Hello,

We build welding cells for firms that make trailer frames, gates and steel bays, about 25 cells a year. We need a new two-station arc welding cell: a six-axis robot that travels on a track, with a powered turning axis at each station, so that one jig is loaded while the other is welded. The arm is part of the job. Cabinet, power source and wire drum are ours and stand at one end.

Each station takes work up to 5.5 m long that swings within a 500 mm radius. Jig and work weigh up to 500 kg, balanced to within 40 mm of the axis, and turn at 30 rpm. Loaders want the axis no higher than 1.15 m. Existing jigs must fit: a 100 mm spigot 5 mm long, eight M12 on a 240 mm circle and a 12 mm dowel at the driven end, a 50 mm shaft at the other.

The wrist needs an ISO 9409-1-40-4-M6 flange and 8 kg payload. The track runs at 1.25 m/s. We weld at 350 A with 1.2 mm wire, and the return may see 500 A. None of it may pass through bearings or gears; that has ruined machines for us. The wire should return to a point within ±0.2 mm.

The cell must arrive in one piece, by crane or fork truck, and weld soon after: 5 t at most, on 9 by 3.4 m of floor, no higher than 3 m at rest. It works two shifts in spatter and grinding dust. No axis may drop when power fails.

Parts and labour should stay under €90,000 without cabinet, power source and drum. We have laser cutting, press brakes, saws, lathes, milling up to a large gantry machine, welding, printing and paint. Regular suppliers do castings, forgings, extrusions, gears, springs, mouldings, heat treatment and plating.

Regards,
Head of cell building

The designer's answer:

**Fitting two long jigs into nine metres**

Two 5.5 m jigs end to end need 11 m, so the stations must lie side by side with the robot between them. Separate stands bolted to the floor would be cheap, but then each site has to align track and stations again. I join everything in one welded frame, an H in plan: a long spine and four cross arms.

The width follows from the swing. The arm's supply cables stand out to 581 mm from the middle of the track. With station axes 1,250 mm from the middle, a 500 mm jig clears them by 1,250 − 500 − 581 = 169 mm. The cross arms end at 1,500 mm, so the frame is 3.0 m wide. An axis height of 1,005 mm suits loading. Between the pedestal edges 6.19 m stay free for the full swing.

**A spine that can be lifted without losing its alignment**

Carriage loads hardly bend a beam that stands on feet every 1,830 mm. Lifting decides. On forks 950 mm apart the spine overhangs by 3.0 m. Even with half of a 4 t cell at its very end, two boxes of 200 x 520 x 10 mm (I about 9.4 x 10⁸ mm⁴ together) sag 19,600 x 2,995³ / (3 x 210,000 x 9.4 x 10⁸) = 0.9 mm, at about 16 MPa. So the frame springs back.

For the crane there are four lugs, and I let two carry everything. With slings at 45° along the cell, each root sees about 14 MPa of tension and 42 and 41 MPa of bending in its two directions, near 100 MPa in all.

I use two boxes because the 250 mm gap between them takes the energy chain and shields its sides from spatter. One closed beam would leave the chain outside. The frame is S355, laser cut, folded and welded. Rail seats, rack seats and pedestal tops carry stock and are milled in one clamping after stress relief; that is how track and stations come parallel without fitting on site. The long channels, webs and floor exceed the paint booth and are sprayed by hand.

**Moving the arm at 1.25 m/s**

A ball screw fails here: 40 mm across and 5.6 m long, it whirls at about 170 rpm, or 0.11 m/s with a 40 mm lead. A rack has no such limit. A module 4 pinion of 20 teeth moves 251 mm a turn, so 1.25 m/s through a 10:1 gearbox needs 2,984 rpm of a 4,000 rpm motor. Its 8.3 N m gives 8.3 x 10 x 0.9 / 0.04 = 1,870 N. An estimated 420 kg of carriage and arm, about 550 kg with the motor's own inertia, then starts off at 3.4 m/s² before friction.

The rails are 480 mm apart. J2's peak of 2,500 N m sideways makes a couple of 5.2 kN, and 89 % of it falls on the blocks nearest the arm. With the weight, one block sees about 6.5 kN. Size 35 blocks are rated in tens of kN. Folded covers screen the rails from the stations. A run into the end brings 420 x 1.25² / 2 = 330 J plus the motor's own energy; each buffer takes 680 J.

**An arm that works at both sides**

The links are 750 mm and 880 mm, the second offset by 130 mm, which gives 1,640 mm from J2 to the wrist. With the wire vertical at the outer edge of a flat jig, the wrist stands about 1.2 m from J2. J1 turns ±170°, so 20° facing the far station are blind. The carriage moves aside for that, by up to 1,750 x tan 10° = 309 mm.

| Joint | Available | Need |
|---|---|---|
| J1 | 8.3 x 119.4 x 0.85 = 840 N m | about 80 kg m² stretched out: 10 rad/s² |
| J2 | 1,000 N m, set by the reducer | 583 N m, an estimate to be tested |
| J3 | 245 N m | 194 N m, likewise |
| J5 | 24 N m | about 23 N m: the wrist, and 8 kg centred 120 mm beyond the flange |

J1 to J3 have cycloidal reducers with angular contact bearings, which carry the next link directly. J4 to J6 have strain wave units, which keep the outer half of the arm slim. J4 and J5 are driven by belts, so their motors sit back from the joints.

Base and swivel are cast iron: their weight doesn't load J2 or J3. From the upper arm outward the castings are A356 T6, which weighs 2.7 times less at the same walls. All are sand cast, since at 25 a year a die would burden every part. The covers from the upper arm outward are printed in PA12 for the same reason.

J1 and both headstocks share one hollow reducer, centre gear and tube seal. That makes 75 of each a year instead of two smaller lots.

**Turning 500 kg**

A jig 40 mm out of balance asks 500 x 9.81 x 0.04 = 196 N m. The 750 W headstock motor gives 228 N m, and 30 rpm needs 3,580 rpm of its 6,000. A self-aligning pillow block takes the 50 mm shaft, so it doesn't bend a shaft that stands slightly askew.

**Keeping 500 A out of the bearings**

The return leaves the turning table through a copper collector and a sprung copper-graphite ring of 112 x 72 mm: less its dust grooves and the collector's chamfer, 500 A on 52.5 cm² is 9.5 A/cm². A laminate cup and bushes separate faceplate and reducer. Laminate pads and bushes do the same under the pillow blocks and the wire feeder. In the torch, a copper neck runs in a silicone sleeve, so holder and bracket are not live. Its 104 mm² carries 350 A at 3.4 A/mm² without water.

**Hoses and cables**

The supplies of carriage and arm enter at one end, run along the spine's floor and turn in the chain. Five lines go on as one bundle that crosses J2 and J3 on their axes, so its length stays the same as the arm bends. The wire conduit goes over a mast and hangs in a loop to the feeder above the elbow; its bends are laid out at 200 mm or more, because 1.2 mm wire would take a set in tight ones.

**Building and servicing it**

Frame first, then rails, rack, chain, carriage and drive. Headstocks are built on the bench and dowelled to their pedestals. The arm grows from the base out, and the rail covers go on last. The track motor's plate slides against a jack screw to set the mesh. A pneumatic sensor at the flange gives way at 25 N m and spares the torch. J1's stop post bends when it is hit at full speed, and is then knocked out and renewed.

**Check against the brief**

- Work 5.5 m long, 500 mm radius: met, 6.19 m and 669 mm free.
- Axis height: met, 1,005 mm against 1,150 mm at most.
- 500 kg, 40 mm out of balance, 30 rpm: met, 196 of 228 N m when held at the worst angle, and 139 N m r.m.s. while turning.
- Existing jigs and ISO flange: made to the sizes in the brief. Whether the jigs fit isn't shown: they must span 6,243 mm from the faceplate to the middle of the tail bearing, and their dowel must lie on the 240 mm circle, midway between two screws. The buyer must still give that length and place.
- 8 kg payload: J4 and J6 hold it by rated torque while its centre lies within 120 mm of the flange and close to J6's axis. For J5 that is open: 23 of 24 N m rests on an estimated wrist mass and leaves out acceleration. Before release the wrist must be weighed and J5's load cycle worked out; if it exceeds the rating, J5 needs a stronger reducer. J2 and J3 hold it by estimate, to be tested.
- Track speed: met, 1.25 m/s at 2,984 of 4,000 rpm.
- 350 A and 500 A, kept from bearings and gears: insulated at every path; heating and insulation to be tested.
- ±0.2 mm: to be tested. Play between rack and pinion counts directly.
- Floor and height: met by the frame, 7.84 x 3.0 m and 2.64 m at rest with the hose arch. Missed in width when work of full radius turns: 2 x (1,250 + 500) = 3,500 mm against 3,400 mm, and a fence must stand outside that. Before release the station axes must move 50 mm inward, which gives 3,400 mm and leaves 169 − 50 = 119 mm to the cables. But with the carriage at its rest position and J2 leaning 40° forward, the torch neck passes 58.5 mm from the centre of the near tail bearing, where housing and neck need 56.5 + 9.5 = 66 mm. So it already runs 7.5 mm into the housing, and would then run in far deeper. Where that bearing and the resting arm should stand has to be worked out together. The model that follows still has these axes at 1,250 mm. The buyer must still say whether the fence may stand outside the 3.4 m.
- 5 t in one piece: about 4 t by estimate, to be weighed. How soon it welds after arrival is still unknown: levelling, anchoring and connecting have to be timed.
- Power failure: all nine motors have spring-applied brakes; holding at full load is to be tested.
- Spatter, dust and two shifts: covers and seals are there; life to be tested.
- €90,000: not costed. The welded frame, sand castings, printed covers and shared reducers serve it.

Some weak spots stay open. The chain's upper run glides on a trough over part of the stroke, and the rack, which lies open from above, is greased by hand. Their wear in grinding dust has to be tested and a greasing interval set before release. Only the controller's zones keep the arm off mast, spine and stations. That can't protect the loaders, a need that is still missed: before release the cell needs a fence with a light curtain at each loading side, a screen between loader and arc, and safety-rated monitoring that cuts motor power if the arm enters a station, or its table turns, while someone is there. Still to be worked out are the distance of the curtains, from stopping times of arm and tables that must be measured, and where a screen can stand or travel with 169 mm between jig and cables, or 119 mm once the station axes move inward. The model that follows has none of these yet.

design.py (build123d, millimetres) builds the pieces and their assembly, and ends with product, the parts list, where each made piece names the folder of its shop programs. Part 1 of 5:

FILE: design.py
"""Two-station arc welding cell: a six-axis arm on a track along an H-frame, with two headstocks."""

import math
from bisect import bisect
from collections import defaultdict
from functools import cache
from itertools import accumulate, product as combinations
from typing import NamedTuple

from build123d import *


# ------------------------------------------------------------------ standards and feature tables

PITCH = {3: 0.5, 4: 0.7, 5: 0.8, 6: 1, 8: 1.25, 10: 1.5, 12: 1.75, 16: 2, 24: 3}  # ISO 261 coarse
CLEARANCE = {3: 3.4, 4: 4.5, 5: 5.5, 6: 6.6, 8: 9, 10: 11, 12: 13.5, 16: 18}
CAP_HEAD = {3: 5.5, 4: 7, 5: 8.5, 6: 10, 8: 13, 10: 16, 12: 18, 16: 24}  # ISO 4762
BUTTON_HEAD = {4: (7.6, 2.2), 5: (9.5, 2.75), 6: (10.5, 3.3)}  # ISO 7380
COUNTERBORE = {3: 6.5, 4: 8, 5: 10, 6: 11, 8: 15}
WASHER = {4: (4.3, 9, 0.8), 6: (6.4, 12, 1.6), 8: (8.4, 16, 1.6), 16: (17, 30, 3)}  # ISO 7089
BUSH = {6: (9, 14, 2, 4.5), 8: (11, 17, 2, 10), 16: (20, 32, 3, 20)}  # insulating bushes: hole, collar, collar height, shank length
DRILL_POINT = 0.3  # of the diameter, at 118 degrees
slip, press, tight = 0.04, 0.04, 0.02  # on the diameter: play of a pilot; interference of a press fit, and of a bearing or dowel
weld_stock, iron_stock, alloy_stock, draft = 3, 4, 3, 1.5
SIDES = (-1, 1)
BASE = (Align.CENTER, Align.CENTER, Align.MIN)
HANG = (Align.CENTER, Align.CENTER, Align.MAX)
FLIP = Rot(180, 0, 0)


def ring(pcd, n, phase=0.5):
    """n spots on a bolt circle, the first one phase steps from +x."""
    return [(pcd / 2 * math.cos(a), pcd / 2 * math.sin(a)) for a in (2 * math.pi * (k + phase) / n for k in range(n))]


def row(pitch, n):
    return [(k - (n - 1) / 2) * pitch for k in range(n)]


def grid(xs, ys):
    return [(x, y) for x in xs for y in ys]


def about(centre, spots):
    return [(centre[0] + x, centre[1] + y) for x, y in spots]


def top(level, spots=((0, 0),), plane=Plane.XY):
    """Places on a face that looks along the plane's normal."""
    return [plane.location * Pos(x, y, level) for x, y in spots]


def under(level, spots=((0, 0),), plane=Plane.XY):
    """Places on a face that looks against it."""
    return [place * FLIP for place in top(level, spots, plane)]


class Holes(NamedTuple):
    """Equal holes. kind: drill, ream or tap; sunk: depth of a counterbore of diameter seat."""
    places: list
    d: float
    depth: float
    kind: str = "drill"
    blind: bool = False
    pitch: float = 0
    sunk: float = 0
    seat: float = 0

    @property
    def drill_d(self):
        return {"drill": self.d, "ream": round(self.d - 0.2, 1), "tap": self.d - self.pitch}[self.kind]

    @property
    def drill_depth(self):
        return self.depth + {"drill": 0, "ream": 0.5, "tap": 3 * self.pitch}[self.kind] * self.blind

    def cutter(self):
        mouth = [(self.seat, 0), (self.seat, -self.sunk), (self.d, -self.sunk)] if self.sunk else [(self.d, 0)]
        pilot = [(self.drill_d, -self.depth), (self.drill_d, -self.drill_depth)] if self.drill_depth > self.depth else []
        tip = -self.drill_depth - DRILL_POINT * self.drill_d * self.blind
        return Solid.revolve(half_section([(0, 0), *mouth, (self.d, -self.depth), *pilot, (0, tip)]), 360, Axis.Z)


def clear(places, m, depth, sunk=0):
    return Holes(places, CLEARANCE[m], depth, sunk=sunk, seat=COUNTERBORE[m] if sunk else 0)


def tapped(places, m, depth, blind=True, pitch=None):
    return Holes(places, m, depth, "tap", blind, pitch or PITCH[m])


def reamed(places, d, depth, blind=False):
    return Holes(places, d, depth, "ream", blind)


def grease_ports(places, depth, blind=True, sunk=0):
    """M10x1 for DIN 908 plugs. Each gear chamber has an inlet and an outlet, which also vents it"""
    return Holes(places, 10, depth, "tap", blind, 1, sunk, 18 * bool(sunk))


def zero_marks(places, depth=3):
    """Two dimples line up across each joint at its zero. They pick the motor's turn, and its encoder gives the rest"""
    return Holes(places, 3, depth, blind=True)


class Bore(NamedTuple):
    """A round pocket or seat with a lead-in chamfer; cored: the diameter that is open before it is cut."""
    places: list
    d: float
    depth: float
    cored: float = 0
    lead: float = 0

    def cutter(self):
        mouth = [(self.d + 2 * self.lead, 0), (self.d, -self.lead)] if self.lead else [(self.d, 0)]
        return Solid.revolve(half_section([(0, 0), *mouth, (self.d, -self.depth), (0, -self.depth)]), 360, Axis.Z)


class Flat(NamedTuple):
    """An open face, length by width, with stock above it."""
    places: list
    length: float
    width: float
    stock: float

    def cutter(self):
        return Solid.make_box(self.length, self.width, self.stock + 1, Plane((-self.length / 2, -self.width / 2, 0)))


class Groove(NamedTuple):
    """A groove round a neck of diameter d, from the place upward; outside: what it must clear."""
    places: list
    d: float
    outside: float
    width: float

    def cutter(self):
        return Solid.revolve(half_section([(self.d, 0), (self.outside, 0), (self.outside, self.width), (self.d, self.width)]), 360, Axis.Z)


class Fold(NamedTuple):
    """Folded sheet: the corners of its middle line in XY, thickness, inner radius, and width along Z."""
    line: list
    t: float
    r: float
    width: float


class Servo(NamedTuple):
    """A housed AC servo with brake and absolute encoder; z = 0 is its flange, the shaft points to +z."""
    side: float
    plate: float
    pilot: float
    pilot_h: float
    pcd: float
    m: int
    shaft: float
    shaft_l: float
    key: float
    length: float
    plug_h: float

    @property
    def spots(self):
        return ring(self.pcd, 4)

    @property
    def holes(self):
        return clear(under(-self.plate, self.spots), self.m, self.plate)

    @property
    def plug(self):
        return (-self.side / 2 - self.plug_h, 0, -0.45 * self.length)


class Reducer(NamedTuple):
    """A reducer with its own output bearing; z = 0 is the output face, the flange lies from -front to -back."""
    od: float
    pcd: float
    n: int
    m: int
    nose: float
    front: float
    back: float
    pilot: float
    length: float
    out_d: float
    out_pcd: float
    out_n: int
    out_m: int
    hub: float
    hub_front: float
    tail: float
    bore: float = 0
    cord: float = 0
    mouth: float = 0  # the output's opening, where it is wider than the bore

    @property
    def spots(self):
        return ring(self.pcd, self.n)

    @property
    def o_ring(self):
        return self.pilot + 4, self.cord

    @property
    def out_spots(self):
        return ring(self.out_pcd, self.out_n)

    @property
    def holes(self):
        return clear(top(-self.front, self.spots), self.m, self.back - self.front)

    @property
    def out_holes(self):
        return tapped(top(0, self.out_spots), self.out_m, 2.5 * self.out_m)


class Gear(NamedTuple):
    module: float
    teeth: int
    width: float
    backlash: float = 0.1

    @property
    def pitch_d(self):
        return self.module * self.teeth

    @property
    def tip_d(self):
        return self.pitch_d + 2 * self.module


# ------------------------------------------------------------------ sizes: spine

spine_l, spine_x, spine_half = 6940, -3400, 325
foot_t, plate_t, sheet_t, sheet_r = 20, 10, 3, 5
beam_w, beam_h, beam_r = 200, 520, 24
beam_top, beam_mid, gap_half = foot_t + beam_h, foot_t + beam_h / 2, spine_half - beam_w
channel_half = (beam_h - plate_t) / 2
channel = Fold([(plate_t, -channel_half), (beam_w - plate_t / 2, -channel_half), (beam_w - plate_t / 2, channel_half), (plate_t, channel_half)], plate_t, beam_r, spine_l)
fork_w, fork_h, fork_wall, fork_r, fork_proud, fork_xs = 250, 100, 6, 12, 6, row(950, 2)
weld_gap = 0.4
diaphragm_xs, diaphragm_cut, vent_d = row(1500, 5), 30, 40
tie_xs, tie_low, end_tie_x = [-4800 + x for x in row(1200, 3)], 100, -175  # the ties stand clear of the energy chain and its lines
foot_l, foot_w, foot_xs = 940, 150, [-540 - 1830 * k for k in range(4)]
anchor_d, level_m, level_l = 22, 24, 50
foot_anchors = grid([-38], [-425, 425])
foot_jacks = tapped(top(foot_t, grid([30], [-425, 425])), level_m, foot_t, False)

# Size 35 profile rails and blocks; module 4 rack
# Rail seats, rack seats and pedestal tops are milled and drilled on the welded, stress-relieved frame; rails and racks lie against shoulders
seat_l, seat_w, seat_t, seat_y, shoulder_h = 2320, 100, 30, 254, 5
rail_y, rail_w, rail_h, rail_z = 240, 34, 29, beam_top + seat_t
rail_pitch, rail_l = 80, 3440
rail_xs = row(rail_pitch, rail_l // rail_pitch)
seat_face = Flat(top(seat_t, [(0, rail_y - rail_w / 2 - seat_y + seat_w / 2)]), seat_l, seat_w, shoulder_h)
rail_holes = Holes(top(rail_h, grid(rail_xs, [0])), 9, rail_h, sunk=12, seat=14)
cover_l, cover_w, cover_h, cover_screw_z, cover_pitch = 3 * seat_l / 4, 60, 190, 13, seat_l / 4
cover_xs = row(cover_pitch, 3)
cover = Fold([(sheet_t / 2, 0), (sheet_t / 2, cover_h - sheet_t / 2), (sheet_t - cover_w, cover_h - sheet_t / 2)], sheet_t, sheet_r, cover_l - 2)
cover_holes = Holes(top(sheet_t, grid([cover_screw_z], cover_xs), Plane.YZ), 7.5, sheet_t)
cover_z = beam_top + 2
seat_holes = {"rail": tapped(top(seat_t, grid(row(rail_pitch, seat_l // rail_pitch), [rail_y - seat_y])), 8, 17),
              "cover": tapped(top(seat_w / 2, grid([cover_z + cover_screw_z - beam_top], row(cover_pitch, 4)), Plane.ZX), 6, 12)}
block_l, block_w, block_h, block_lift, block_xs = 112, 70, 55, 7.5, (-1140, -130)
block_spots = grid(row(50, 2), row(50, 2))
block_holes = tapped(top(block_h, block_spots), 8, 13)
drive_x, drive_y = -820, 95
pinion = Gear(4, 20, 40, 0.15)
rack_pitch, rack_teeth, rack_side, rack_count = math.pi * pinion.module, 80, 39, 6
rack_l, rack_y = rack_pitch * rack_teeth, drive_y + pinion.pitch_d / 2
rack_x = drive_x - 214 * rack_pitch  # the rack's middle; a tooth gap lies at the pinion
rack_screw_y, rack_xs = 21, row(rack_l / 8, 8)
rack_holes = clear(top(rack_side, grid(rack_xs, [rack_screw_y])), 8, rack_side, 9)
rack_seat_l, rack_seat_w, rack_back = 2010, 45, rack_y + rack_side - pinion.module
rack_seat_y = rack_y + 1 + rack_seat_w / 2
rack_seat_face = Flat(top(seat_t, [(0, rack_back - rack_seat_y - 30)]), rack_seat_l, 60, shoulder_h)
rack_seat_holes = tapped(top(seat_t, grid([c + x for c in row(rack_l, 2) for x in rack_xs], [rack_y + rack_screw_y - rack_seat_y])), 8, 18)

# End stops and switch cams
stroke = (-5575, 20)
bridge_l, bridge_w, stop_w, stop_h = 140, 390, 110, 165
gusset_l, gusset_h, gusset_y = 100, 85, 35
buffer_m, buffer_pitch, buffer_l, buffer_out, buffer_nose = 45, 1.5, 145, 65, 32  # takes the carriage's 430 J at full speed with 23 kN
cam_l, cam_h, cam_t = 100, 96, plate_t
switch_m, switch_l, switch_spots = 18, 80, [(-470, -144), (-510, -168), (-550, -192)]
earth_x, earth_l, earth_w, earth_t = -2100, 120, 14, 20
earth_holes = tapped(top(earth_w, grid([-30, 30], [0])), 8, earth_w, False)

# The energy chain rolls between the beams, under the pinion and short of both end stops
chain_w, chain_h, chain_r, chain_pitch, chain_wall, chain_side = 200, 60, 180, 75, 8, 12
chain_z, chain_lift, chain_bend_x, chain_bend_r = foot_t + plate_t + chain_h / 2, 430, -290, chain_r + chain_h / 2
tow_x, tow_z, tow_w, tow_t, tow_y, tow_lap = -720, chain_z + chain_lift, 80, 8, -115, 60
chain = Fold([(spine_x, chain_z), (chain_bend_x, chain_z), (chain_bend_x, tow_z), (tow_x + tow_lap, tow_z)], chain_h, chain_r, chain_w)
chain_ys, chain_feet, tow_spots = row(120, 2), [spine_x + 40 + k * chain_pitch for k in range(2)], grid(row(44, 2), row(140, 2))
chain_holes = clear(top(chain_z - chain_h / 2 + chain_wall, grid(chain_ys, chain_feet), Plane.ZX), 6, chain_wall)
chain_end_holes = tapped(top(chain_h / 2, tow_spots), 6, chain_wall, False)
floor_holes = tapped(top(plate_t, about((-spine_x, 0), grid(chain_feet, chain_ys))), 6, plate_t, False)
trough_t, trough_x0, trough_x1, trough_nose = 6, -6340, spine_x - 80, (80, 30)
trough_z = tow_z - chain_h / 2 - 4 - trough_t
trough = Fold([(trough_x0, trough_z + trough_t / 2), (trough_x1 - trough_nose[0], trough_z + trough_t / 2), (trough_x1, trough_z - trough_nose[1])], trough_t, trough_t, 2 * gap_half)

# The loop at the head end stands still: it leads the supply from its connector down to the floor of the spine
infeed_z, infeed_knee, infeed_dive, infeed_x = 466, -6900, 35, -7690
infeed_foot = infeed_knee + (infeed_z - chain_z) / math.tan(math.radians(infeed_dive))
infeed = Fold([(infeed_foot + 120, chain_z), (infeed_foot, chain_z), (infeed_knee, infeed_z), (infeed_x, infeed_z), (infeed_x, 900), (-7330, 900), (-7100, 790), (-6880, 790)], chain_h, chain_r, chain_w)
TRAY = Pos((infeed_knee + infeed_foot) / 2, (infeed_z + chain_z) / 2) * Rot(0, 0, -infeed_dive) * Pos(0, -chain_h / 2 - trough_t) * Plane.ZX.location
tray_l, tray_spots = 460, grid(chain_ys, row(300, 2))
tray_holes = tapped(top(trough_t, tray_spots), 6, trough_t, False)
infeed_holes = clear([TRAY * place for place in top(trough_t + chain_wall, tray_spots)], 6, chain_wall)
connector_w, connector_foot, connector_reach, connector_ys = 70, 6, 30, row(44, 2)
connector_seat_h = infeed.line[-1][1] - chain_h / 2 - beam_top - foot_t - stop_h
connector_holes = clear(top(connector_foot - chain_h / 2, grid([connector_reach], connector_ys), Plane.ZX), 6, connector_foot)
connector_seat_holes = tapped(top(connector_seat_h, grid([0], connector_ys)), 6, 12)

# The lines in the chain
arm_lines = {"power": (22, -72, 1, 8), "signals": (16, -50, 1, -12), "welding": (18, -28, -1, 8), "gas": (8, -10, -1, -6), "air": (6, 2, -1, -14)}  # diameter, lane, base plug, place in its gland
box_lines = {"switches": (10, 22), "track motor": (12, 52)}  # diameter, lane
conduit_d, conduit_y, conduit_r = 9, 76, 200  # 1.2 mm wire takes a set under R130

# ------------------------------------------------------------------ sizes: cross arms and stations

station_y, station_z = 1250, 1005
tail_x, head_x = -148, -6645
arm_w, arm_top, arm_lip = 280, 510, 10
pedestal_in, pedestal_out, foot_out, window_h = 1040, 1440, 1500, 110
pad_t, pillow_pad_t = 25 - weld_stock, 5
pillow_h, head_h = 57, 380  # UCP210 centre height; headstock centre height
tail_top, head_top = station_z - pillow_h - pillow_pad_t - pad_t, station_z - head_h - pad_t
arm_root = spine_half + foot_t
arm_jacks = tapped(top(foot_t, grid([-95, 95], [foot_out - 30])), level_m, foot_t, False)
lug_x, lug_y, lug_w, lug_d, lug_web = -95, 930, 70, 30, 80  # in the plane of the slings; two lugs carry the cell at 100 MPa
pillow_x, pillow_l, pillow_w, pillow_foot, pillow_d, journal_d = -257, 206, 60, 21, 113, 50
pillow_spots = grid([0], row(159, 2))
pillow_holes = Holes(top(pillow_foot - pillow_h, pillow_spots), BUSH[16][0], pillow_foot)
pillow_pad_holes = clear(top(pillow_pad_t, pillow_spots), 16, pillow_pad_t)  # pad and bushes keep the welding current out of the bearing
tail_pad_holes = [tapped(top(pad_t, about((s * (pillow_x - tail_x), station_y), pillow_spots)), 16, pad_t, False) for s in SIDES]

# ------------------------------------------------------------------ sizes: motors, reducers and gears

servo_1600 = Servo(130, 12, 110, 6, 145, 8, 22, 45, 6, 205, 22)
servo_1300 = servo_1600._replace(length=185)
servo_750 = Servo(80, 8, 70, 3, 90, 5, 19, 35, 6, 150, 12)
servo_150 = Servo(40, 5, 30, 2.5, 46, 4, 8, 22, 2, 106, 5)
servo_100 = servo_150._replace(length=94)
hollow = Reducer(250, 230, 8, 10, 204, 22, 44, 200, 66, 176, 146, 12, 8, 104, 30, 6, 68, 3)
shoulder = Reducer(189, 173, 12, 8, 156, 21, 43, 150, 69, 136, 100, 12, 10, 40, 40, 12, 0, 2.5)
elbow = Reducer(146, 132, 12, 6, 118, 17, 35, 110, 60, 100, 72, 8, 8, 32, 35, 14, 0, 2.5)
roll = Reducer(110, 100, 8, 4, 88, 14, 26, 84, 42, 74, 56, 8, 5, 36, 8, 6, 20, mouth=35)  # an anvil reaches the hollow input through the output
tilt = Reducer(90, 82, 8, 4, 70, 10, 18, 68, 22, 52, 28, 8, 4, 15, 6, 3)
wrist = Reducer(79, 71, 8, 4, 60, 10, 18, 58, 22, 44, 36, 8, 3, 15, 6, 3)
centre_gear, motor_gear = Gear(2, 78, 18), Gear(2, 24, 20)
gear_centres = (centre_gear.pitch_d + motor_gear.pitch_d) / 2
gear_spots, gear_bore, gear_step = ring(86, 6), 70, 2
gear_holes = clear(top(centre_gear.width, gear_spots), 5, centre_gear.width - gear_step)
hub_holes = tapped(under(-hollow.length - hollow.tail, gear_spots), 5, 12)
gear_z = hollow.length + hollow.tail - gear_step
centre_gear_section = [(hollow.hub + slip, 0, 0.5), (centre_gear.tip_d, 0, 0.5), (centre_gear.tip_d, centre_gear.width, 0.5), (gear_bore, centre_gear.width, 0.5), (gear_bore, gear_step, 0.5), (hollow.hub + slip, gear_step)]
pinion_hub, pinion_l, pinion_set_z = 40, 34, 27
chamber, lobe_d, lobe_floor = 55, 58, 21  # the gear chamber's depth under the reducer seat
tube_d, tube_bore, seal_d, seal_w = 65, 55, 80, 8  # DIN 3760 65 x 80 x 8
pulley_w, pulley_rim, belt_w, belt_t, pulley_hub, pulley_hub_l = 11, 0.75, 9, 2, 36, 9
pulley_d = {teeth: round(teeth * 3 / math.pi, 1) for teeth in (25, 40)}  # HTD 3M


def pinion_section(servo):
    return [(servo.shaft, 0, 0.5), (motor_gear.tip_d, 0, 0.5), (motor_gear.tip_d, motor_gear.width, 0.5), (pinion_hub, motor_gear.width), (pinion_hub, pinion_l, 0.5), (servo.shaft, pinion_l, 0.5)]


def pinion_set_hole(servo):
    return tapped(top(pinion_hub / 2, [(pinion_set_z, 0)], Plane.ZX), 5, (pinion_hub - servo.shaft) / 2 + 1, False)


# ------------------------------------------------------------------ sizes: headstock (z along its axis, 0 on the reducer seat)

head_seat_x, head_r, head_corner = -6571, 140, 40
head_part, head_back, head_depth, head_box_y = -34, -70, 220, -200
head_foot_w, head_foot_t, head_wall = 370, 30, 16
head_bolts = grid([head_x - head_seat_x + x for x in row(100, 2)], [-164, 164])
head_dowels = grid([head_x - head_seat_x], [-164, 164])
battery_size, battery_ears, battery_spots, head_battery_at = (56, 20, 20), (80, 3), grid(row(68, 2), [0]), (0, 112)  # encoder battery box
battery_holes = clear(top(battery_ears[1], battery_spots), 4, battery_ears[1])
head_hold_spots = grid([-122, 122], [-170]) + grid([-70, 70], [-290]) + grid([-116, 116], [116])
spacer_spots, spacer_d, spacer_l = grid(row(200, 2), row(200, 2)), 14, 200
brush_screws, brush_pins = ring(98, 3, 0.25), ring(92, 3, 0.75)
head_motor = (0, -gear_centres)
head_cuts = {
    "hold": Holes(top(iron_stock, head_hold_spots), 9, iron_stock - head_back + iron_stock),
    "seat": Bore(top(iron_stock), 2 * head_r + 4, iron_stock, hollow.pilot - 14),
    "chamber": Bore(top(0), hollow.pilot + slip, chamber, hollow.pilot - 14, 1),
    "roof": Bore(top(iron_stock - chamber), hollow.pilot - 10, iron_stock),
    "seal": Bore(top(-chamber), seal_d, seal_w, lead=0.5),
    "shaft way": Bore(top(-chamber - seal_w), tube_d + 3, -head_back - chamber - seal_w + iron_stock),
    "case screws": tapped(top(0, hollow.spots), hollow.m, 21),
    "back": Flat(under(head_back, [(0, -4)]), 2 * head_r + 10, 2 * head_r + 16, iron_stock),
    "motor pilot": Bore(under(head_back, [head_motor]), servo_750.pilot + slip, servo_750.pilot_h + 1, lead=0.5),
    "lobe": Bore(under(head_back + servo_750.pilot_h + 1, [head_motor]), lobe_d, -head_back - servo_750.pilot_h - 1 - lobe_floor),
    "motor screws": tapped(under(head_back, about(head_motor, servo_750.spots)), servo_750.m, 9.5),
    "spacer studs": tapped(under(head_back, spacer_spots), 6, 12),
    "insulator screws": tapped(under(head_back, brush_screws), 4, 7),
    "battery screws": tapped(under(head_back, about(head_battery_at, battery_spots)), 4, 9),
    "grease ports": grease_ports(under(head_back, [(0, 85), (60, -62)]), -head_back - chamber, False),
    "foot": Flat(under(-head_h, [((iron_stock - head_depth) / 2, 0)], Plane.ZX), head_depth + 20, head_foot_w + 10, 2 * iron_stock),
    "bolts": clear(top(head_foot_t - head_h + 5, head_bolts, Plane.ZX), 16, head_foot_t + 5),
    "bolt seats": Bore(top(head_foot_t - head_h + 5, head_bolts, Plane.ZX), 26, 5),
    "dowels": reamed(under(-head_h, head_dowels, Plane.ZX), 10, 20, True),
    "zero mark": zero_marks(top(head_r, [(-10, 0)], Plane.ZX)),
}
on_head_pad = lambda spots: top(pad_t, [(head_seat_x - head_x + z, station_y + x) for z, x in spots])
head_pad_holes = [tapped(on_head_pad(head_bolts), 16, pad_t, False), reamed(on_head_pad(head_dowels), 10 - tight, 14, True)]
faceplate_d, faceplate_t, recess, jig_pilot = 290, 27, 3, 100
shaft_seat, shaft_collar, shaft_l, shaft_step = 67, 72, 175, 17
cup_d, cup_t, cup_play = 186, 3, 0.15  # the cup and the screws' bushes keep the welding current out of the reducer
cup_section = [(hollow.bore, 0), (hollow.out_d + slip, 0), (hollow.out_d + slip, -recess, 0.5), (cup_d - cup_play, -recess, 0.5), (cup_d - cup_play, cup_t, 0.5), (hollow.bore, cup_t)]
cup_holes = clear(top(cup_t, hollow.out_spots), hollow.out_m, cup_t)
faceplate_section = [(shaft_seat, cup_t, 0.5), (cup_d, cup_t), (cup_d, -recess, 0.5), (faceplate_d, -recess, 1), (faceplate_d, faceplate_t, 1), (jig_pilot, faceplate_t, 1), (jig_pilot, shaft_step), (shaft_seat, shaft_step, 1)]
faceplate_holes = {"screws": Holes(top(faceplate_t, hollow.out_spots), BUSH[8][0], faceplate_t - cup_t, sunk=13, seat=18),
                   "zero mark": zero_marks(top(faceplate_d / 2, [(0, 12)], Plane.YZ), 1.5),
                   "jig": tapped(top(faceplate_t, ring(240, 8)), 12, faceplate_t + recess, False),
                   "dowel": reamed(top(faceplate_t, ring(240, 1, 0)), 12, faceplate_t + recess)}
# Welding return, from the housing backward: insulator, springs, carbon ring, collector
brush_d, brush_bore, insulator_t, spring_l, brush_t, collector_t = 112, 72, 12, 15, 14, 16
brush_z = head_back - insulator_t - spring_l - brush_t / 2
collector_seat, collector_shrink, collector_z = 63, 0.06, brush_z - brush_t / 2 - hollow.back  # still 0.04 tight when 60 K warmer
shaft_section = [(tube_bore, -shaft_l, 0.5), (collector_seat + collector_shrink, -shaft_l, 1), (collector_seat + collector_shrink, collector_z), (tube_d, collector_z), (tube_d, cup_t - 2),
                 (shaft_seat + press, cup_t + 1), (shaft_seat + press, shaft_step), (shaft_collar, shaft_step), (shaft_collar, shaft_step + 4, 0.5), (tube_bore, shaft_step + 4, 0.5)]
lug_r, lug_barrel = 82, (24, 30)  # the brush's cable lug
LUG = Rot(0, 0, 150) * Pos(lug_r, 0, 0)
spring_d, spring_wire, spring_free, brush_pin_l = 10, 1.2, 22, 32
insulator_section = [(brush_bore, 0, 0.5), (brush_d, 0, 0.5), (brush_d, insulator_t, 0.5), (brush_bore, insulator_t, 0.5)]
insulator_holes = {"screws": clear(top(insulator_t, [(x, -y) for x, y in brush_screws]), 4, insulator_t, 6),
                   "pins": reamed(top(insulator_t, [(x, -y) for x, y in brush_pins]), 6 - tight, 7, True)}
collector_section = [(collector_seat, 0, 0.5), (brush_d, 0, 0.5), (brush_d, collector_t, 0.5), (collector_seat, collector_t, 0.5)]
hood_front, hood_half, hood_low = head_back - iron_stock - 1, head_r - sheet_t / 2, head_box_y + 6
hood = Fold([(-hood_half, hood_low), (-hood_half, hood_half), (hood_half, hood_half), (hood_half, hood_low)], sheet_t, 24, hood_front - head_back + spacer_l)
hood_plug_m, hood_plug_at = 25, (-140, -30)
return_at = (95, -55)
hood_back_holes = clear(top(sheet_t, spacer_spots), 6, sheet_t)

# ------------------------------------------------------------------ sizes: carriage

robot_x = -238
deck_t, deck_x0, deck_x1, deck_w, spacer_h, spacer_len = 25, -1200, -45, 570, 49, 80
deck_z = rail_z + block_h + spacer_h
deck_top = deck_z + deck_t
buffer_z = deck_z + deck_t / 2
stop_x = deck_x1 + stroke[1] + buffer_out - spine_x
stop_hole = Holes(top(foot_t, [(0, buffer_z - beam_top - foot_t)]), buffer_m + 0.5, foot_t)
riser_w, riser_h, riser_r, riser_top_w, riser_port = 350, 168, 20, 370, (50, 105)
drive_w, drive_l, drive_t, drive_slot = 140, 220, 20, 6
drive_bolts = grid(row(104, 2), row(180, 2))
gearbox_d, gearbox_h, gearbox_pilot, gearbox_nose, gearbox_shaft, gearbox_key = 115, 100, 80, 95, 32, 10
gearbox_spots = ring(100, 4)
gearbox_holes = [tapped(under(0, gearbox_spots), 10, 18), tapped(top(gearbox_h, servo_1300.spots), servo_1300.m, 16, False)]
pinion_z, end_washer = rail_z + 2, (13.5, 44, 4)  # DIN 440
gearbox_end = pinion_z + 1 - deck_top - drive_t
gearbox_end_hole = tapped(under(gearbox_end), 12, 28)  # DIN 332 centre hole
drive_cuts = {"pilot": Bore(top(drive_t), gearbox_pilot + slip, drive_t, lead=0.5), "screws": clear(under(0, gearbox_spots), 10, drive_t)}
guide_l, guide_w, guide_h = 200, 30, 25
guide_at = (drive_x + (drive_w + guide_w) / 2, drive_y - 20)
guide_holes = clear(top(guide_h, grid([0], row(150, 2))), 8, guide_h, 9)
jack_l, jack_w, jack_h, jack_gap = 70, 25, 25, 12
jack_at = (drive_x, drive_y - drive_l / 2 - jack_gap - jack_w / 2)
jack_holes = {"screws": clear(top(jack_h, grid(row(44, 2), [0])), 8, jack_h, 9), "jack": tapped(under(-jack_w / 2, [(drive_t / 2, 0)], Plane.ZX), 10, jack_w, False)}
stand_back, stand_top, stand_low, stand_w = -1170, 1267, 950, 400
stand_brow, stand_toe, stand_heel, stand_knee, leg_w = -1070, -950, -1050, -1085, 70
stand_foot_t, stand_foot_l, stand_foot_w, stand_foot_at = 8, 150, 110, (-1000, 175)
stand_z = deck_top + stand_foot_t
stand_hood = Fold([(stand_back, stand_top - sheet_t / 2), (stand_brow, stand_top - sheet_t / 2), (stand_toe, stand_z + 0.4)], sheet_t, sheet_r, stand_w - 2 * sheet_t)
stand_foot_holes = clear(top(stand_foot_t, grid(row(100, 2), [40])), 8, stand_foot_t)
# The junction box opens backward through a window of the stand
junction_size, junction_z, junction_flange, junction_lid, junction_mouth = (80, 300, 170), 1070, (210, 10), (276, 146, 6), (240, 110)
junction_spots, junction_lid_spots, junction_pad = grid(row(220, 2), row(190, 2)), grid(row(256, 2), row(126, 2)), 66
junction_holes = {"flange": tapped(under(0, junction_spots, Plane.YZ), 6, junction_flange[1], False), "lid": tapped(under(0, junction_lid_spots, Plane.YZ), 4, junction_flange[1], False),
                  "battery": tapped(under(junction_pad, battery_spots, Plane.YZ), 4, 9)}
junction_lid_holes = clear(top(junction_lid[2], junction_lid_spots), 4, junction_lid[2])
switch_lane = -112
glands = {25: (18, [switch_lane]), 20: (12, [drive_y, *(lane for _, lane in box_lines.values())])}  # thread: cable, places
gland_holes = {m: tapped(under(-junction_size[2] / 2, grid([junction_size[0] / 2], ys)), m, 3, False, 1.5) for m, (_, ys) in glands.items()}
stand_back_holes = clear(under(0, about((0, junction_z), junction_spots)), 6, sheet_t)
mast_w, mast_wall, mast_top, mast_l, mast_reach = 35, 2.5, 2230, 1200, 180
mast_at = (stand_back - sheet_t - mast_w / 2, stand_w / 2 - mast_w / 2 - 10)
mast_corner = mast_top - mast_w / 2
eye_out, eye_w, eye_d, eye_t, eye_spots = 35, 24, 14, 5, [(0, -1050), (0, -500), (20 - mast_reach, 0)]  # the wire conduit slides in them
conduit_loop = [(300, 170, 230), (300, 170, -850), (700, 420, -850)]  # from the top of the mast, with slack for the arm's whole reach
plug_y = 48
riser_ports = Holes(top(riser_w / 2, grid([riser_port[1]], row(2 * plug_y, 2)), Plane.ZX), riser_port[0], plate_t)
tow_top_spots = grid(row(44, 2), [-148])
tow_arm = Fold([(chain_w / 2, tow_z + (chain_h + tow_t) / 2), (tow_y, tow_z + (chain_h + tow_t) / 2), (tow_y, deck_z - tow_t / 2), (-170, deck_z - tow_t / 2)], tow_t, 2 * tow_t, tow_w)
tow_holes = {"chain": clear(top(tow_z + chain_h / 2 + tow_t, tow_spots, Plane.ZX), 6, tow_t), "deck": tapped(top(deck_z, tow_top_spots, Plane.ZX), 8, tow_t, False)}
deck_ports, deck_window = [((drive_x, drive_y), 130), ((robot_x, 0), 200)], ((-1098, -15), 116, 200, 25)
deck_holes = {"blocks": clear(top(deck_t, [s for x in block_xs for y in SIDES for s in about((x, y * rail_y), block_spots)]), 8, deck_t),
              "tow arm": clear(top(deck_t, about((tow_x, 0), tow_top_spots)), 8, deck_t),
              "drive": tapped(top(deck_t, about((drive_x, drive_y), drive_bolts)), 10, deck_t, False),
              "guide": tapped(top(deck_t, about(guide_at, grid([0], row(150, 2))) + about(jack_at, grid(row(44, 2), [0]))), 8, deck_t, False),
              "stand": tapped(top(deck_t, grid([stand_foot_at[0] + x for x in row(100, 2)], [s * (stand_foot_at[1] + 40) for s in SIDES])), 8, deck_t, False),
              "switches": tapped(top(deck_t, switch_spots), switch_m, deck_t, False, 1)}
spacer_lip = 10  # welded to the deck, then faced in one cut; the lip is the blocks' reference edge
spacer_face = Flat(under(0, [(0, -spacer_lip / 2)]), spacer_len, block_w + spacer_lip, weld_stock)
spacer_holes = clear(top(spacer_h, block_spots), 8, spacer_h)

# ------------------------------------------------------------------ sizes: arm

j2_out, j2_up, upper_l, elbow_rise, forearm_l, flange_l = 160, 445, 750, 130, 880, 147
arm_side = 66  # from the arm's middle plane to the upper arm's inner face
output_z = arm_side + recess

# Base (z up, x forward)
base_w, base_t, base_corner, base_r, base_h, base_wall = 360, 22, 30, 158, 187, 13
base_deck, base_under, well_r = 150, 130, 137
box_rear, box_w, box_h, box_wall = -450, 220, 165, 10
hatch_x, hatch_l, hatch_w = -250, 76, 120
# The stop post sits in a column between roof and floor. Hit at full speed it bends 8 degrees at 3.4 kN m, takes the arm's 490 J, and is knocked out and renewed
post_x, post_d, post_h, post_core, post_seat, post_boss = -345, 38, 195, 30, 80, 60
plug_x, plug_l, plug_w, plug_h, plug_way = -410, 56, 84, 55, 44
plug_ats = [(plug_x, plug_y), (plug_x, -plug_y)]  # power and signals; welding current, gas and air
base_bolts, base_dowels = grid(row(300, 2), row(300, 2)), [(110, 158), (110, -158)]
lid_spots, plug_spots = grid(row(56, 2), row(146, 2)), grid(row(40, 2), row(68, 2))
tube_spots, tube_flange, tube_flange_t, tube_l = ring(86, 4), 102, 6, 142
j1_lanes = {  # place in the J1 tube, diameter, place under the plugs, height in the base
    "harness": ((11.5, -12), 20, (8, plug_y + 2), 56), "J1": ((-11, 13), 10, (-9, plug_y + 12), 28), "J2": ((11, 13), 10, (-15, plug_y + 2), 16), "sensor": ((7, 4), 4, (3, plug_y + 16), 38),
    "welding": ((-9.5, -12), 18, (8, -plug_y - 6), 70), "gas": ((0, 3), 6, (-9, -plug_y - 12), 36), "air": ((-7, 4), 4, (-15, -plug_y), 44)}
# Five lines go on as one bundle. It crosses J2 and J3 on their axes, through the hub caps, where no link sweeps past and its length stays the same
bundled, bundle_y, bundle_r = ("harness", "welding", "gas", "air", "sensor"), -12, 60  # its middle in the J1 tube; its bends
bundle_low, bundle_out, bundle_in, bundle_end = 322, 265, 57, (160, 252)  # over the base's sole; from the arm's middle plane; inside the upper arm; on the terminal box
j1_z = base_deck - recess
swivel_z = j1_z + hollow.back
base_cuts = {
    "hold plate": Holes(top(base_t + iron_stock, grid([-115], [-160, 160]) + grid([160], [-115, 115])), 9, base_t + 2 * iron_stock),
    "hold box": Holes(top(box_wall, grid([hatch_x - 20], [-45, 45])), 9, box_wall + iron_stock),
    "hold deck": Holes(top(base_deck + iron_stock, ring(240, 4)), 9, base_deck - base_under + 2 * iron_stock),
    "sole": Flat([Pos((base_w / 2 + box_rear) / 2, 0) * FLIP * Rot(0, 0, 90)], base_w + 2, base_w / 2 - box_rear + 10, iron_stock),
    "underside": Bore(under(base_under - iron_stock), 170, iron_stock, 56),
    "tube screws": tapped(under(base_under, tube_spots), 5, 10),
    "deck": Bore(top(base_deck + iron_stock), hollow.nose + 8, iron_stock, 56),
    "pilot": Bore(top(base_deck), hollow.out_d + slip, recess, 56, 0.5),
    "tube way": Bore(top(j1_z), tube_d + slip, j1_z - base_under, 56),
    "carrier screws": clear(under(base_under, hollow.out_spots), hollow.out_m, j1_z - base_under),
    "box top": Flat([Pos((box_rear - 170) / 2, 0, box_h) * Rot(0, 0, 90)], box_w + 10, -box_rear - 170, iron_stock),
    "lid screws": tapped(top(box_h, about((hatch_x, 0), lid_spots)), 5, 14, False),
    "plug screws": tapped(top(box_h, [spot for at in plug_ats for spot in about(at, plug_spots)]), 5, 14, False),
    "plug way": Bore(top(box_h, plug_ats), plug_way, 14),
    "post": Bore(top(box_h, [(post_x, 0)]), post_core - press, post_seat, lead=0.5),
    "knock-out hole": Holes(under(0, [(post_x, 0)]), 12, box_h - post_seat),
    "zero mark": zero_marks(top(base_r - 3, [(base_h - 8, 0)], Plane.ZX)),
    "bolt seats": Bore(top(base_t + iron_stock, base_bolts), 34, iron_stock + 2),
    "bolts": clear(top(base_t - 2, base_bolts), 16, base_t - 2),
    "dowels": reamed(top(base_t, base_dowels), 10, base_t),
}
riser_holes = [tapped(top(pad_t, base_bolts), 16, pad_t, False), reamed(top(pad_t, base_dowels), 10 - tight, 14, True)]
tube_section = [(tube_bore, -tube_flange_t, 1), (tube_flange, -tube_flange_t, 0.5), (tube_flange, 0, 0.5), (tube_d, 0), (tube_d, tube_l, 1), (tube_bore, tube_l, 1)]
tube_holes = clear(under(-tube_flange_t, tube_spots), 5, tube_flange_t)
post_section = [(0, -post_seat), (post_core, -post_seat, 1), (post_core, post_h - 4, 1), (0, post_h - 4)]
lid_l, lid_w, board_l, board_w, board_t, standoff_h = 100, 170, 66, 108, 1.6, 10
board_spots = grid(row(56, 2), row(98, 2))
board_spare, board_outlets, socket_h = (0, 45), grid(row(14, 3), [-28, -40]), 6  # JST PH sockets
lid_holes = {"screws": clear(top(sheet_t, lid_spots), 5, sheet_t), "standoffs": Holes(top(sheet_t, board_spots), 4.2, sheet_t)}
board_holes = Holes(top(board_t, board_spots), 3.2, board_t)
cell_at = (0, 12)
cell_pegs = Holes(top(board_t, about(cell_at, [(-23.25, 6), (23.25, -6)])), 2.65, board_t)  # AA holder
plug_holes = clear(top(6, plug_spots), 5, 6)

# Swivel (z up, 0 on the reducer seat); rows: height, front, back, left, right, fullness, parting
swivel_r, swivel_pad, pad_r, pad_low, tower_r = 155, 75, 86, 32, 106
swivel_section = [(0, -10), (2 * swivel_r, -10), (2 * swivel_r, 46), (2 * swivel_r - 14, 56), (240, 64), (0, 73)]
tower_rows = [(8, -205, -72, -48, 44, 3, 0), (60, -228, -58, -50, 44, 3, 0), (110, -243, -54, -46, 40, 3.5, 0), (170, -254, -58, -32, 27, 4, 0), (250, -257, -63, -24, 21, 4, 0)]
tower_room_rows = [(-50, -186, -138, -22, 22, 3, 0), (10, -188, -136, -24, 24, 3, 0), (56, -206, -132, -30, 26, 3, 0), (90, -218, -82, -30, 26, 3, 0), (120, -226, -74, -24, 20, 3, 0), (164, -230, -76, -18, 14, 3, 0)]
TOWER = Plane((0, 0, 0), x_dir=(0, 0, 1), z_dir=(0, -1, 0))
dog_r, dog_z, dog_reach = 28, 116, 360
J2_FACE = Plane((j2_out, 0, j2_up - swivel_z), x_dir=(1, 0, 0), z_dir=(0, -1, 0))
j2_seat, j2_motor, j2_core = output_z - shoulder.back, -29, 104
j1_motor = (-gear_centres, 0)
swivel_hold_spots = grid([-20, 40], [-138, 138])
j1_inlet, j2_ports = under(-swivel_r, [(34, 10)], Plane.ZX), under(j2_motor, grid([0], row(145, 2)), J2_FACE)
swivel_cuts = {
    "sole": Flat(under(0, [(-18, 0)]), 380, 2 * swivel_r + 10, 2 * iron_stock),
    "chamber": Bore(under(0), hollow.pilot + slip, chamber, hollow.pilot - 8, 1),
    "roof": Bore(under(chamber - iron_stock), hollow.pilot - 6, iron_stock),
    "seal": Bore(under(chamber), seal_d, seal_w, lead=0.5),
    "tube way": Bore(under(chamber + seal_w), tube_d + 3, swivel_pad + iron_stock + 2 - chamber - seal_w),
    "case screws": tapped(under(0, hollow.spots), hollow.m, 21),
    "hold": Holes(under(0, swivel_hold_spots), 9, 66),
    "pad": Bore(top(swivel_pad + 2 * iron_stock, [j1_motor]), 2 * pad_r + 4, 2 * iron_stock),
    "motor pilot": Bore(top(swivel_pad, [j1_motor]), servo_1300.pilot + slip, servo_1300.pilot_h + 1, lead=0.5),
    "lobe": Bore(top(swivel_pad - servo_1300.pilot_h - 1, [j1_motor]), lobe_d, swivel_pad - servo_1300.pilot_h - 1 - lobe_floor),
    "motor screws": tapped(top(swivel_pad, about(j1_motor, servo_1300.spots)), servo_1300.m, 12),
    "J2 seat": Bore(top(j2_seat + 14, plane=J2_FACE), shoulder.od + 5, 14, j2_core),
    "J2 pilot": Bore(top(j2_seat, plane=J2_FACE), shoulder.pilot + slip, shoulder.length - shoulder.back + 3, j2_core, 1),
    "J2 screws": tapped(top(j2_seat, shoulder.spots, J2_FACE), shoulder.m, 16),
    "J2 motor seat": Bore(under(j2_motor - 14, plane=J2_FACE), 170, 14, j2_core),
    "J2 motor pilot": Bore(under(j2_motor, plane=J2_FACE), servo_1600.pilot + slip, 27, j2_core, 0.5),
    "J2 motor screws": tapped(under(j2_motor, servo_1600.spots, J2_FACE), servo_1600.m, 16),
    "J1 grease outlet": grease_ports(top(swivel_pad - 5, [(0, 80)]), swivel_pad - 5 - chamber, False, 5),
    "J1 grease inlet": grease_ports(j1_inlet, 13, sunk=2.5),
    "J1 grease way": Holes(j1_inlet, 6, swivel_r - hollow.pilot / 2 + 1),
    "J2 grease ports": grease_ports(j2_ports, 10),
    "J2 grease ways": Holes(j2_ports, 4, 26),
    "zero marks": zero_marks(top(swivel_r + 1, [(8, 0)], Plane.ZX) + top(j2_up - swivel_z + tower_r, [(j2_out, -20)])),
}

# Upper arm (x from J2 to J3, z out from its inner face)
upper_t, upper_wall, upper_floor, upper_mid = 96, 7, 20, 48
upper_rows = [(-98, -98, 98, 4, 92, 4, 48), (10, -98, 98, 4, 92, 4, 48), (130, -84, 84, 3, 94, 3.5, 48), (270, -70, 70, 3, 96, 3.2, 48), (420, -66, 66, 3, 97, 3.2, 48),
              (580, -73, 73, 3, 96, 3.2, 48), (680, -80, 80, 4, 93, 3.5, 48), (740, -82, 82, 4, 92, 4, 48), (832, -82, 82, 4, 92, 4, 48)]
upper_ends = dict(start=(98, "z"), end=(82, "z"))
upper_hubs = [((0, 0), shoulder, 124), ((upper_l, 0), elbow, 96)]  # centre, reducer, opening
upper_bosses, boss_d, boss_out = [(245, -72), (600, -74), (600, 74)], 26, 9
guide_post_at, guide_spigot = (upper_l + 10, -90), 18
cap_rim, cap_h = 18, 8
port_d, port_wall, port_h = 50, 5, 26  # each cap has a neck for the grommet
upper_cuts = {
    "inner face": Flat(under(0, [(upper_l / 2, 0)]), upper_l + 200, 180, alloy_stock),
    **{f"J{k} {name}": cut for k, (at, unit, mouth) in enumerate(upper_hubs, 2) for name, cut in {
        "pilot": Bore(under(0, [at]), unit.out_d + slip, recess, lead=0.5),
        "screws": clear(top(upper_floor, about(at, unit.out_spots)), unit.out_m, upper_floor - recess),
        "rim": Bore(top(upper_t + alloy_stock, [at]), mouth + 2 * cap_rim + 8, alloy_stock, mouth - 6),
        "mouth": Bore(top(upper_t, [at]), mouth, 16, mouth - 6, 0.5),
        "floor": Groove(top(upper_floor, [at]), 2 * unit.out_pcd - mouth + 3, mouth - 4, alloy_stock),
        "hold": Holes(under(-alloy_stock, about(at, ring(unit.out_pcd / 2, 2))), 6, upper_floor + 2 * alloy_stock),
        "hold seats": Holes(under(-alloy_stock, about(at, ring(unit.out_pcd / 2, 2))), 13, 14, blind=True),
        "cap screws": tapped(top(upper_t, about(at, ring(mouth + cap_rim, 4))), 4, 9)}.items()},
    "transport": tapped([Pos(x, y + math.copysign(boss_out, y), upper_mid) * Rot(-math.copysign(90, y), 0, 0) for x, y in upper_bosses], 8, 20, False),
    "guide post": reamed(under(guide_post_at[1], [(upper_mid, guide_post_at[0])], Plane.ZX), guide_spigot, 22),
    "zero marks": zero_marks(under(2, [(tower_r + 6, 0), (upper_l - 98, 0)]), 4),
}
guide_post_section = [(12, -14, 0.5), (guide_spigot + press, -14, 0.5), (guide_spigot + press, 0), (36, 0, 0.5), (36, 30), (22, 150, 1), (12, 150, 1)]

# Elbow housing (x forward, y up, z toward the upper arm; 0 on J3)
elbow_rear, elbow_nose, elbow_top, barrel_r, barrel_back = -90, 200, 222, 90, -62
elbow_rows = [(-97, 58, 214, -61, 61, 3.2, 0), (-40, 44, 218, -62, 62, 3.2, 0), (50, 44, 218, -62, 62, 3.2, 0), (130, 58, 214, -62, 62, 3, 0), (207, 65, 200, -62, 62, 2.4, 0)]
elbow_room_rows = [(-78, 64, 208, -54, 54, 3.2, 0), (-40, 52, 210, -55, 55, 3.2, 0), (50, 52, 210, -55, 55, 3.2, 0), (130, 66, 207, -55, 55, 3, 0), (160, 70, 202, -55, 55, 2.8, 0)]
j3_seat, j3_motor, j3_pocket, j3_core = output_z - elbow.back, -15, 132, 60
elbow_pad = (-82, 186, 76)  # from, to, width
elbow_hatch, elbow_passage = (151, 108, 68), (40, 26)
j4_seat, j4_core, j4_centres = 178, 76, 51.25  # centres of a 201 belt
j4_face = j4_seat + roll.back
j4_axis, j4_motor = (elbow_rise, 0), (elbow_rise + j4_centres, 0)
j4_plate_spots, rear_cover_spots, dome_spots = grid([108, 166], [-46, 46]), grid([137], [-46, 46]), ring(156, 4)
valve_x, terminal_x = 45, 136
j3_ports, elbow_hold_spots = under(j3_motor, grid(row(96, 2), [0])), [(-80, 0), (0, -80), (80, 0)]
bracket_spots, valve_spots, terminal_spots = grid(row(44, 2), [-34]), about((0, valve_x), grid([0], row(54, 2))), about((0, terminal_x), grid(row(56, 2), row(72, 2)))
elbow_cuts = {
    "hold": Holes(under(barrel_back - alloy_stock, elbow_hold_spots) + top(j3_seat + 14, elbow_hold_spots), 8, 60),
    "hold seats": Holes(under(barrel_back - alloy_stock, elbow_hold_spots), 13, 11, blind=True),
    "J3 seat": Bore(top(64), elbow.od + 2, 64 - j3_seat, j3_core),
    "J3 pilot": Bore(top(j3_seat), elbow.pilot + slip, elbow.length - elbow.back + 2, j3_core, 1),
    "J3 screws": tapped(top(j3_seat, elbow.spots), elbow.m, 15),
    "dome seat": Bore(under(barrel_back - alloy_stock), 2 * barrel_r + 4, alloy_stock, j3_pocket - 4),
    "motor seat": Bore(under(j3_motor - alloy_stock), 112, alloy_stock, j3_core),
    "motor pilot": Bore(under(j3_motor), servo_750.pilot + slip, 23, j3_core, 0.5),
    "motor screws": tapped(under(j3_motor, servo_750.spots), servo_750.m, 14),
    "dome screws": tapped(under(barrel_back, dome_spots), 4, 10),
    "nose": Flat(top(elbow_nose, [j4_axis], Plane.YZ), 150, 140, 7),
    "J4 seat": Bore(top(elbow_nose, [j4_axis], Plane.YZ), roll.od + 2, elbow_nose - j4_seat, j4_core, 0.5),
    "J4 pilot": Bore(top(j4_seat, [j4_axis], Plane.YZ), roll.pilot + slip, 19, j4_core, 0.5),
    "J4 screws": tapped(top(j4_seat, about(j4_axis, roll.spots), Plane.YZ), roll.m, 11),
    "rear": Flat(under(elbow_rear, [(136, 0)], Plane.YZ), 170, 140, 7),
    "plate screws": tapped(under(elbow_rear, j4_plate_spots, Plane.YZ), 5, 12, False),
    "pad": Flat([Pos(sum(elbow_pad[:2]) / 2, elbow_top, 0) * Rot(-90, 0, 0)], elbow_pad[1] - elbow_pad[0] + 10, elbow_pad[2] + 4, alloy_stock + 1),
    "pad screws": tapped(top(elbow_top, bracket_spots + valve_spots + terminal_spots, Plane.ZX), 5, 21),
    "cable way": Bore(top(elbow_top, [(0, terminal_x)], Plane.ZX), 52, 22, lead=0.5),
    "grease ports": grease_ports(j3_ports, 10),
    "grease ways": Holes(j3_ports, 4, 22),
    "zero marks": zero_marks(under(-barrel_r, [(35, 0)], Plane.ZX) + under(-63, [(elbow_nose - 7, elbow_rise)]), 2.5),
}
dome_r, dome_h, cover_wall = 87, 122, 3

dome_holes = Holes(top(dome_h, dome_spots), CLEARANCE[4], dome_h, sunk=dome_h - 8, seat=9)
j4_plate_t, j4_plate_size, j4_plate_y, j4_cable_spot = 9, (154, 120, 46), 136, (110, 23)
bearing_6805, bearing_6809 = (25, 37, 7), (45, 58, 7)  # bore, outside, width
# The J4 motor stands on a slide in a window of the plate: 3 inward frees the belt, outward tensions it
slide_size, slide_t, slide_slot, slide_spots, j4_window = (44, 76, 14), 5, 6, grid([0], row(64, 2)), (48, 46, 6)
slide_cuts = {"pilot": Bore(top(slide_t), servo_150.pilot + slip, slide_t, lead=0.3), "motor screws": tapped(top(slide_t, servo_150.spots), 4, slide_t, False)}
guard_d, guard_bore, guard_seat = 18, 15, 17  # turns with the forearm and keeps the wrist cables off the fast J4 tube
WRIST_PAIR, wrist_cable_d, wrist_cable_gap = Rot(0, 0, 41), 6, 6.4
j4_plate_cuts = {
    "bearing": Bore(top(j4_plate_t, [j4_axis]), bearing_6805[1] - tight, bearing_6805[2], lead=0.5),
    "tube way": Bore(top(j4_plate_t - bearing_6805[2], [j4_axis]), 34, j4_plate_t - bearing_6805[2]),
    "cable way": Holes(top(j4_plate_t, [j4_cable_spot]), guard_bore, j4_plate_t),
    "slide screws": tapped(top(j4_plate_t, about(j4_motor, slide_spots)), 4, j4_plate_t, False),
    "cover screws": tapped(top(j4_plate_t, rear_cover_spots), 4, j4_plate_t, False),
    "screws": clear(under(0, j4_plate_spots), 5, j4_plate_t),
}
rear_cover_l = 86
rear_cover_rows = [(-rear_cover_l, 61, 211, -59, 59, 3.2, 0), (0, 59, 213, -60, 60, 3.2, 0)]
rear_cover_holes = Holes(under(-rear_cover_l, rear_cover_spots, Plane.YZ), CLEARANCE[4], rear_cover_l, sunk=rear_cover_l - 8, seat=9)
j4_pulley_x, j4_socket = elbow_rear - j4_plate_t - 2 - pulley_hub_l, 20
j4_tube_l = j4_face - roll.length - roll.tail + j4_socket - (j4_pulley_x - pulley_w)
j4_journal = elbow_rear - j4_pulley_x + pulley_w
j4_tube_section = [(roll.bore, 0, 0.5), (25 + tight / 2, 0, 0.5), (25 + tight / 2, j4_journal), (28, j4_journal), (28, j4_tube_l - j4_socket),
                   (25 + press, j4_tube_l - j4_socket), (25 + press, j4_tube_l, 0.5), (roll.bore, j4_tube_l, 0.5)]
j4_flange_t, fore_pilot, fore_spots = 12, 78, ring(104, 8)
j4_flange_section = [(guard_seat, 0, 0.3), (roll.out_d + slip, 0), (roll.out_d + slip, -2, 0.5), (122, -2, 0.5), (122, j4_flange_t, 0.5), (fore_pilot - slip, j4_flange_t),
                     (fore_pilot - slip, j4_flange_t + 3, 0.5), (guard_seat, j4_flange_t + 3, 0.3)]
guard_l = j4_face - j4_pulley_x + pulley_w + 6
guard_section = [(guard_bore, -guard_l, 0.5), (guard_d, -guard_l, 0.3), (guard_d, 0), (guard_seat + press, 0), (guard_seat + press, j4_flange_t + 3, 0.3), (guard_bore, j4_flange_t + 3, 0.3)]
j4_flange_holes = {"output": clear(top(j4_flange_t + 3, roll.out_spots), roll.out_m, j4_flange_t + 3), "forearm": tapped(top(j4_flange_t, fore_spots), 5, j4_flange_t + 2, False)}
j4_flange_mark = zero_marks(under(-61, [(5, 0)], Plane.ZX), 1.5)

# Forearm (x forward from its flange, y up)
j5_x = forearm_l - j4_face - j4_flange_t
j5_centres, cheek_in, cheek_out, slot_back = 165, 42, 58, 108
j5_motor_x, j5_motor_z, side_r, side_x = j5_x - j5_centres, -52, 50, 468
fore_flange_t = 12
fore_flange = [(0, -7), (122, -7), (122, 16), (104, 19), (0, 19)]
fore_rows = [(-7, -57, 57, -57, 57, 2, 0), (20, -54, 54, -54, 54, 2, 0), (70, -47, 47, -47, 47, 2, 0), (150, -41, 41, -41, 41, 2, 0), (260, -44, 44, -44, 44, 2.2, 0),
             (370, -52, 52, -52, 52, 3, 0), (450, -57, 57, -55, 55, 4, 0), (654, -58, 58, -55, 55, 4, 0), (722, -58, 58, -55, 55, 4, 0)]
fork_web = 17  # between the motor's room and the fork; in the mould it feeds the lower cover pad
fore_room_rows = [(-7, -36, 36, -36, 36, 2, 0), (70, -36, 36, -36, 36, 2, 0), (150, -35, 35, -35, 35, 2, 0), (260, -38, 38, -38, 38, 2.2, 0), (370, -46, 46, -45, 45, 3, 0),
                  (450, -51, 51, -44, 44, 4, 0), (546, -51, 51, -42, 42, 4, 0)]
fore_window, j5_core = (494, 66, 50), 46
j5_plate_spots, side_spots = ring(65, 4, 0), grid([590], [-33, 33]) + grid([442], [-22, 22])
j5_face = -40 + 2
j5_seat = j5_face - tilt.front
fore_cuts = {
    "flange": Flat(under(0, plane=Plane.YZ), 130, 130, 7),
    "pilot": Bore(under(0, plane=Plane.YZ), fore_pilot, 4, 72, 0.5),
    "screw seat": Groove(top(fore_flange_t, plane=Plane.YZ), 93, 124, 8),
    "screws": clear(top(fore_flange_t, fore_spots, Plane.YZ), 5, fore_flange_t),
    "key ways": Holes(top(80, fore_spots, Plane.YZ), 10, 62),
    "left side": Flat(under(-cheek_out, [((side_x + j5_x) / 2, 0)]), j5_x - side_x + 2 * side_r + 10, 2 * side_r + 10, alloy_stock),
    "J5 seat": Bore(under(-cheek_out, [(j5_x, 0)]), tilt.od + 2, cheek_out + j5_seat, j5_core),
    "J5 pilot": Bore(under(j5_seat, [(j5_x, 0)]), tilt.nose + slip, -j5_seat - cheek_in + 1, j5_core, 0.5),
    "J5 screws": tapped(under(j5_seat, about((j5_x, 0), tilt.spots)), tilt.m, -j5_seat - cheek_in, False),
    "motor seat": Bore(under(-cheek_out, [(j5_motor_x, 0)]), 78, cheek_out + j5_motor_z, j5_core),
    "motor way": Bore(under(j5_motor_z, [(j5_motor_x, 0)]), 56, 16, j5_core, 0.5),
    "plate screws": tapped(under(j5_motor_z, about((j5_motor_x, 0), j5_plate_spots)), 4, 15, False),
    "left screws": tapped(under(-cheek_out, side_spots), 4, 18, False),
    "right side": Flat(top(cheek_out, [((side_x + j5_x) / 2, 0)]), j5_x - side_x + 2 * side_r + 10, 2 * side_r + 10, alloy_stock),
    "bearing": Bore(top(cheek_out, [(j5_x, 0)]), bearing_6809[1] - tight, 9, j5_core, 0.5),
    "trunnion way": Bore(top(cheek_out - 9, [(j5_x, 0)]), 55, cheek_out - 9 - cheek_in + 1, j5_core),
    "right screws": tapped(top(cheek_out, side_spots), 4, 18, False),
    "zero mark": zero_marks(top(j5_x + side_r + 1, [(0, cheek_out - 4)], Plane.YZ)),
}
j5_plate_d, j5_plate_t, j5_pulley_z, side_h = 75, 6, -63, 21
j5_plate_section = [(servo_150.pilot + slip, 0, 0.3), (j5_plate_d, 0, 0.5), (j5_plate_d, j5_plate_t, 0.5), (servo_150.pilot + slip, j5_plate_t, 0.3)]
j5_plate_holes = tapped(top(j5_plate_t, servo_150.spots), 4, j5_plate_t, False)
j5_slot = 2.5  # the plate slides 1.5 each way in its seat: forward frees the belt, backward tensions it
side_holes = Holes(top(side_h, side_spots), CLEARANCE[4], side_h, sunk=side_h - 8, seat=8.5)

# Wrist housing (x toward the flange, z along J5)
wrist_half, wrist_nose, wrist_pad, wrist_core = 40, 105, 68, 56
wrist_rows = [(-52, -47, 47, -38, 38, 4, 0), (5, -47, 47, -38, 38, 4, 0), (60, -43, 43, -39, 39, 3, 0), (110, -42, 42, -40, 40, 2.4, 0)]
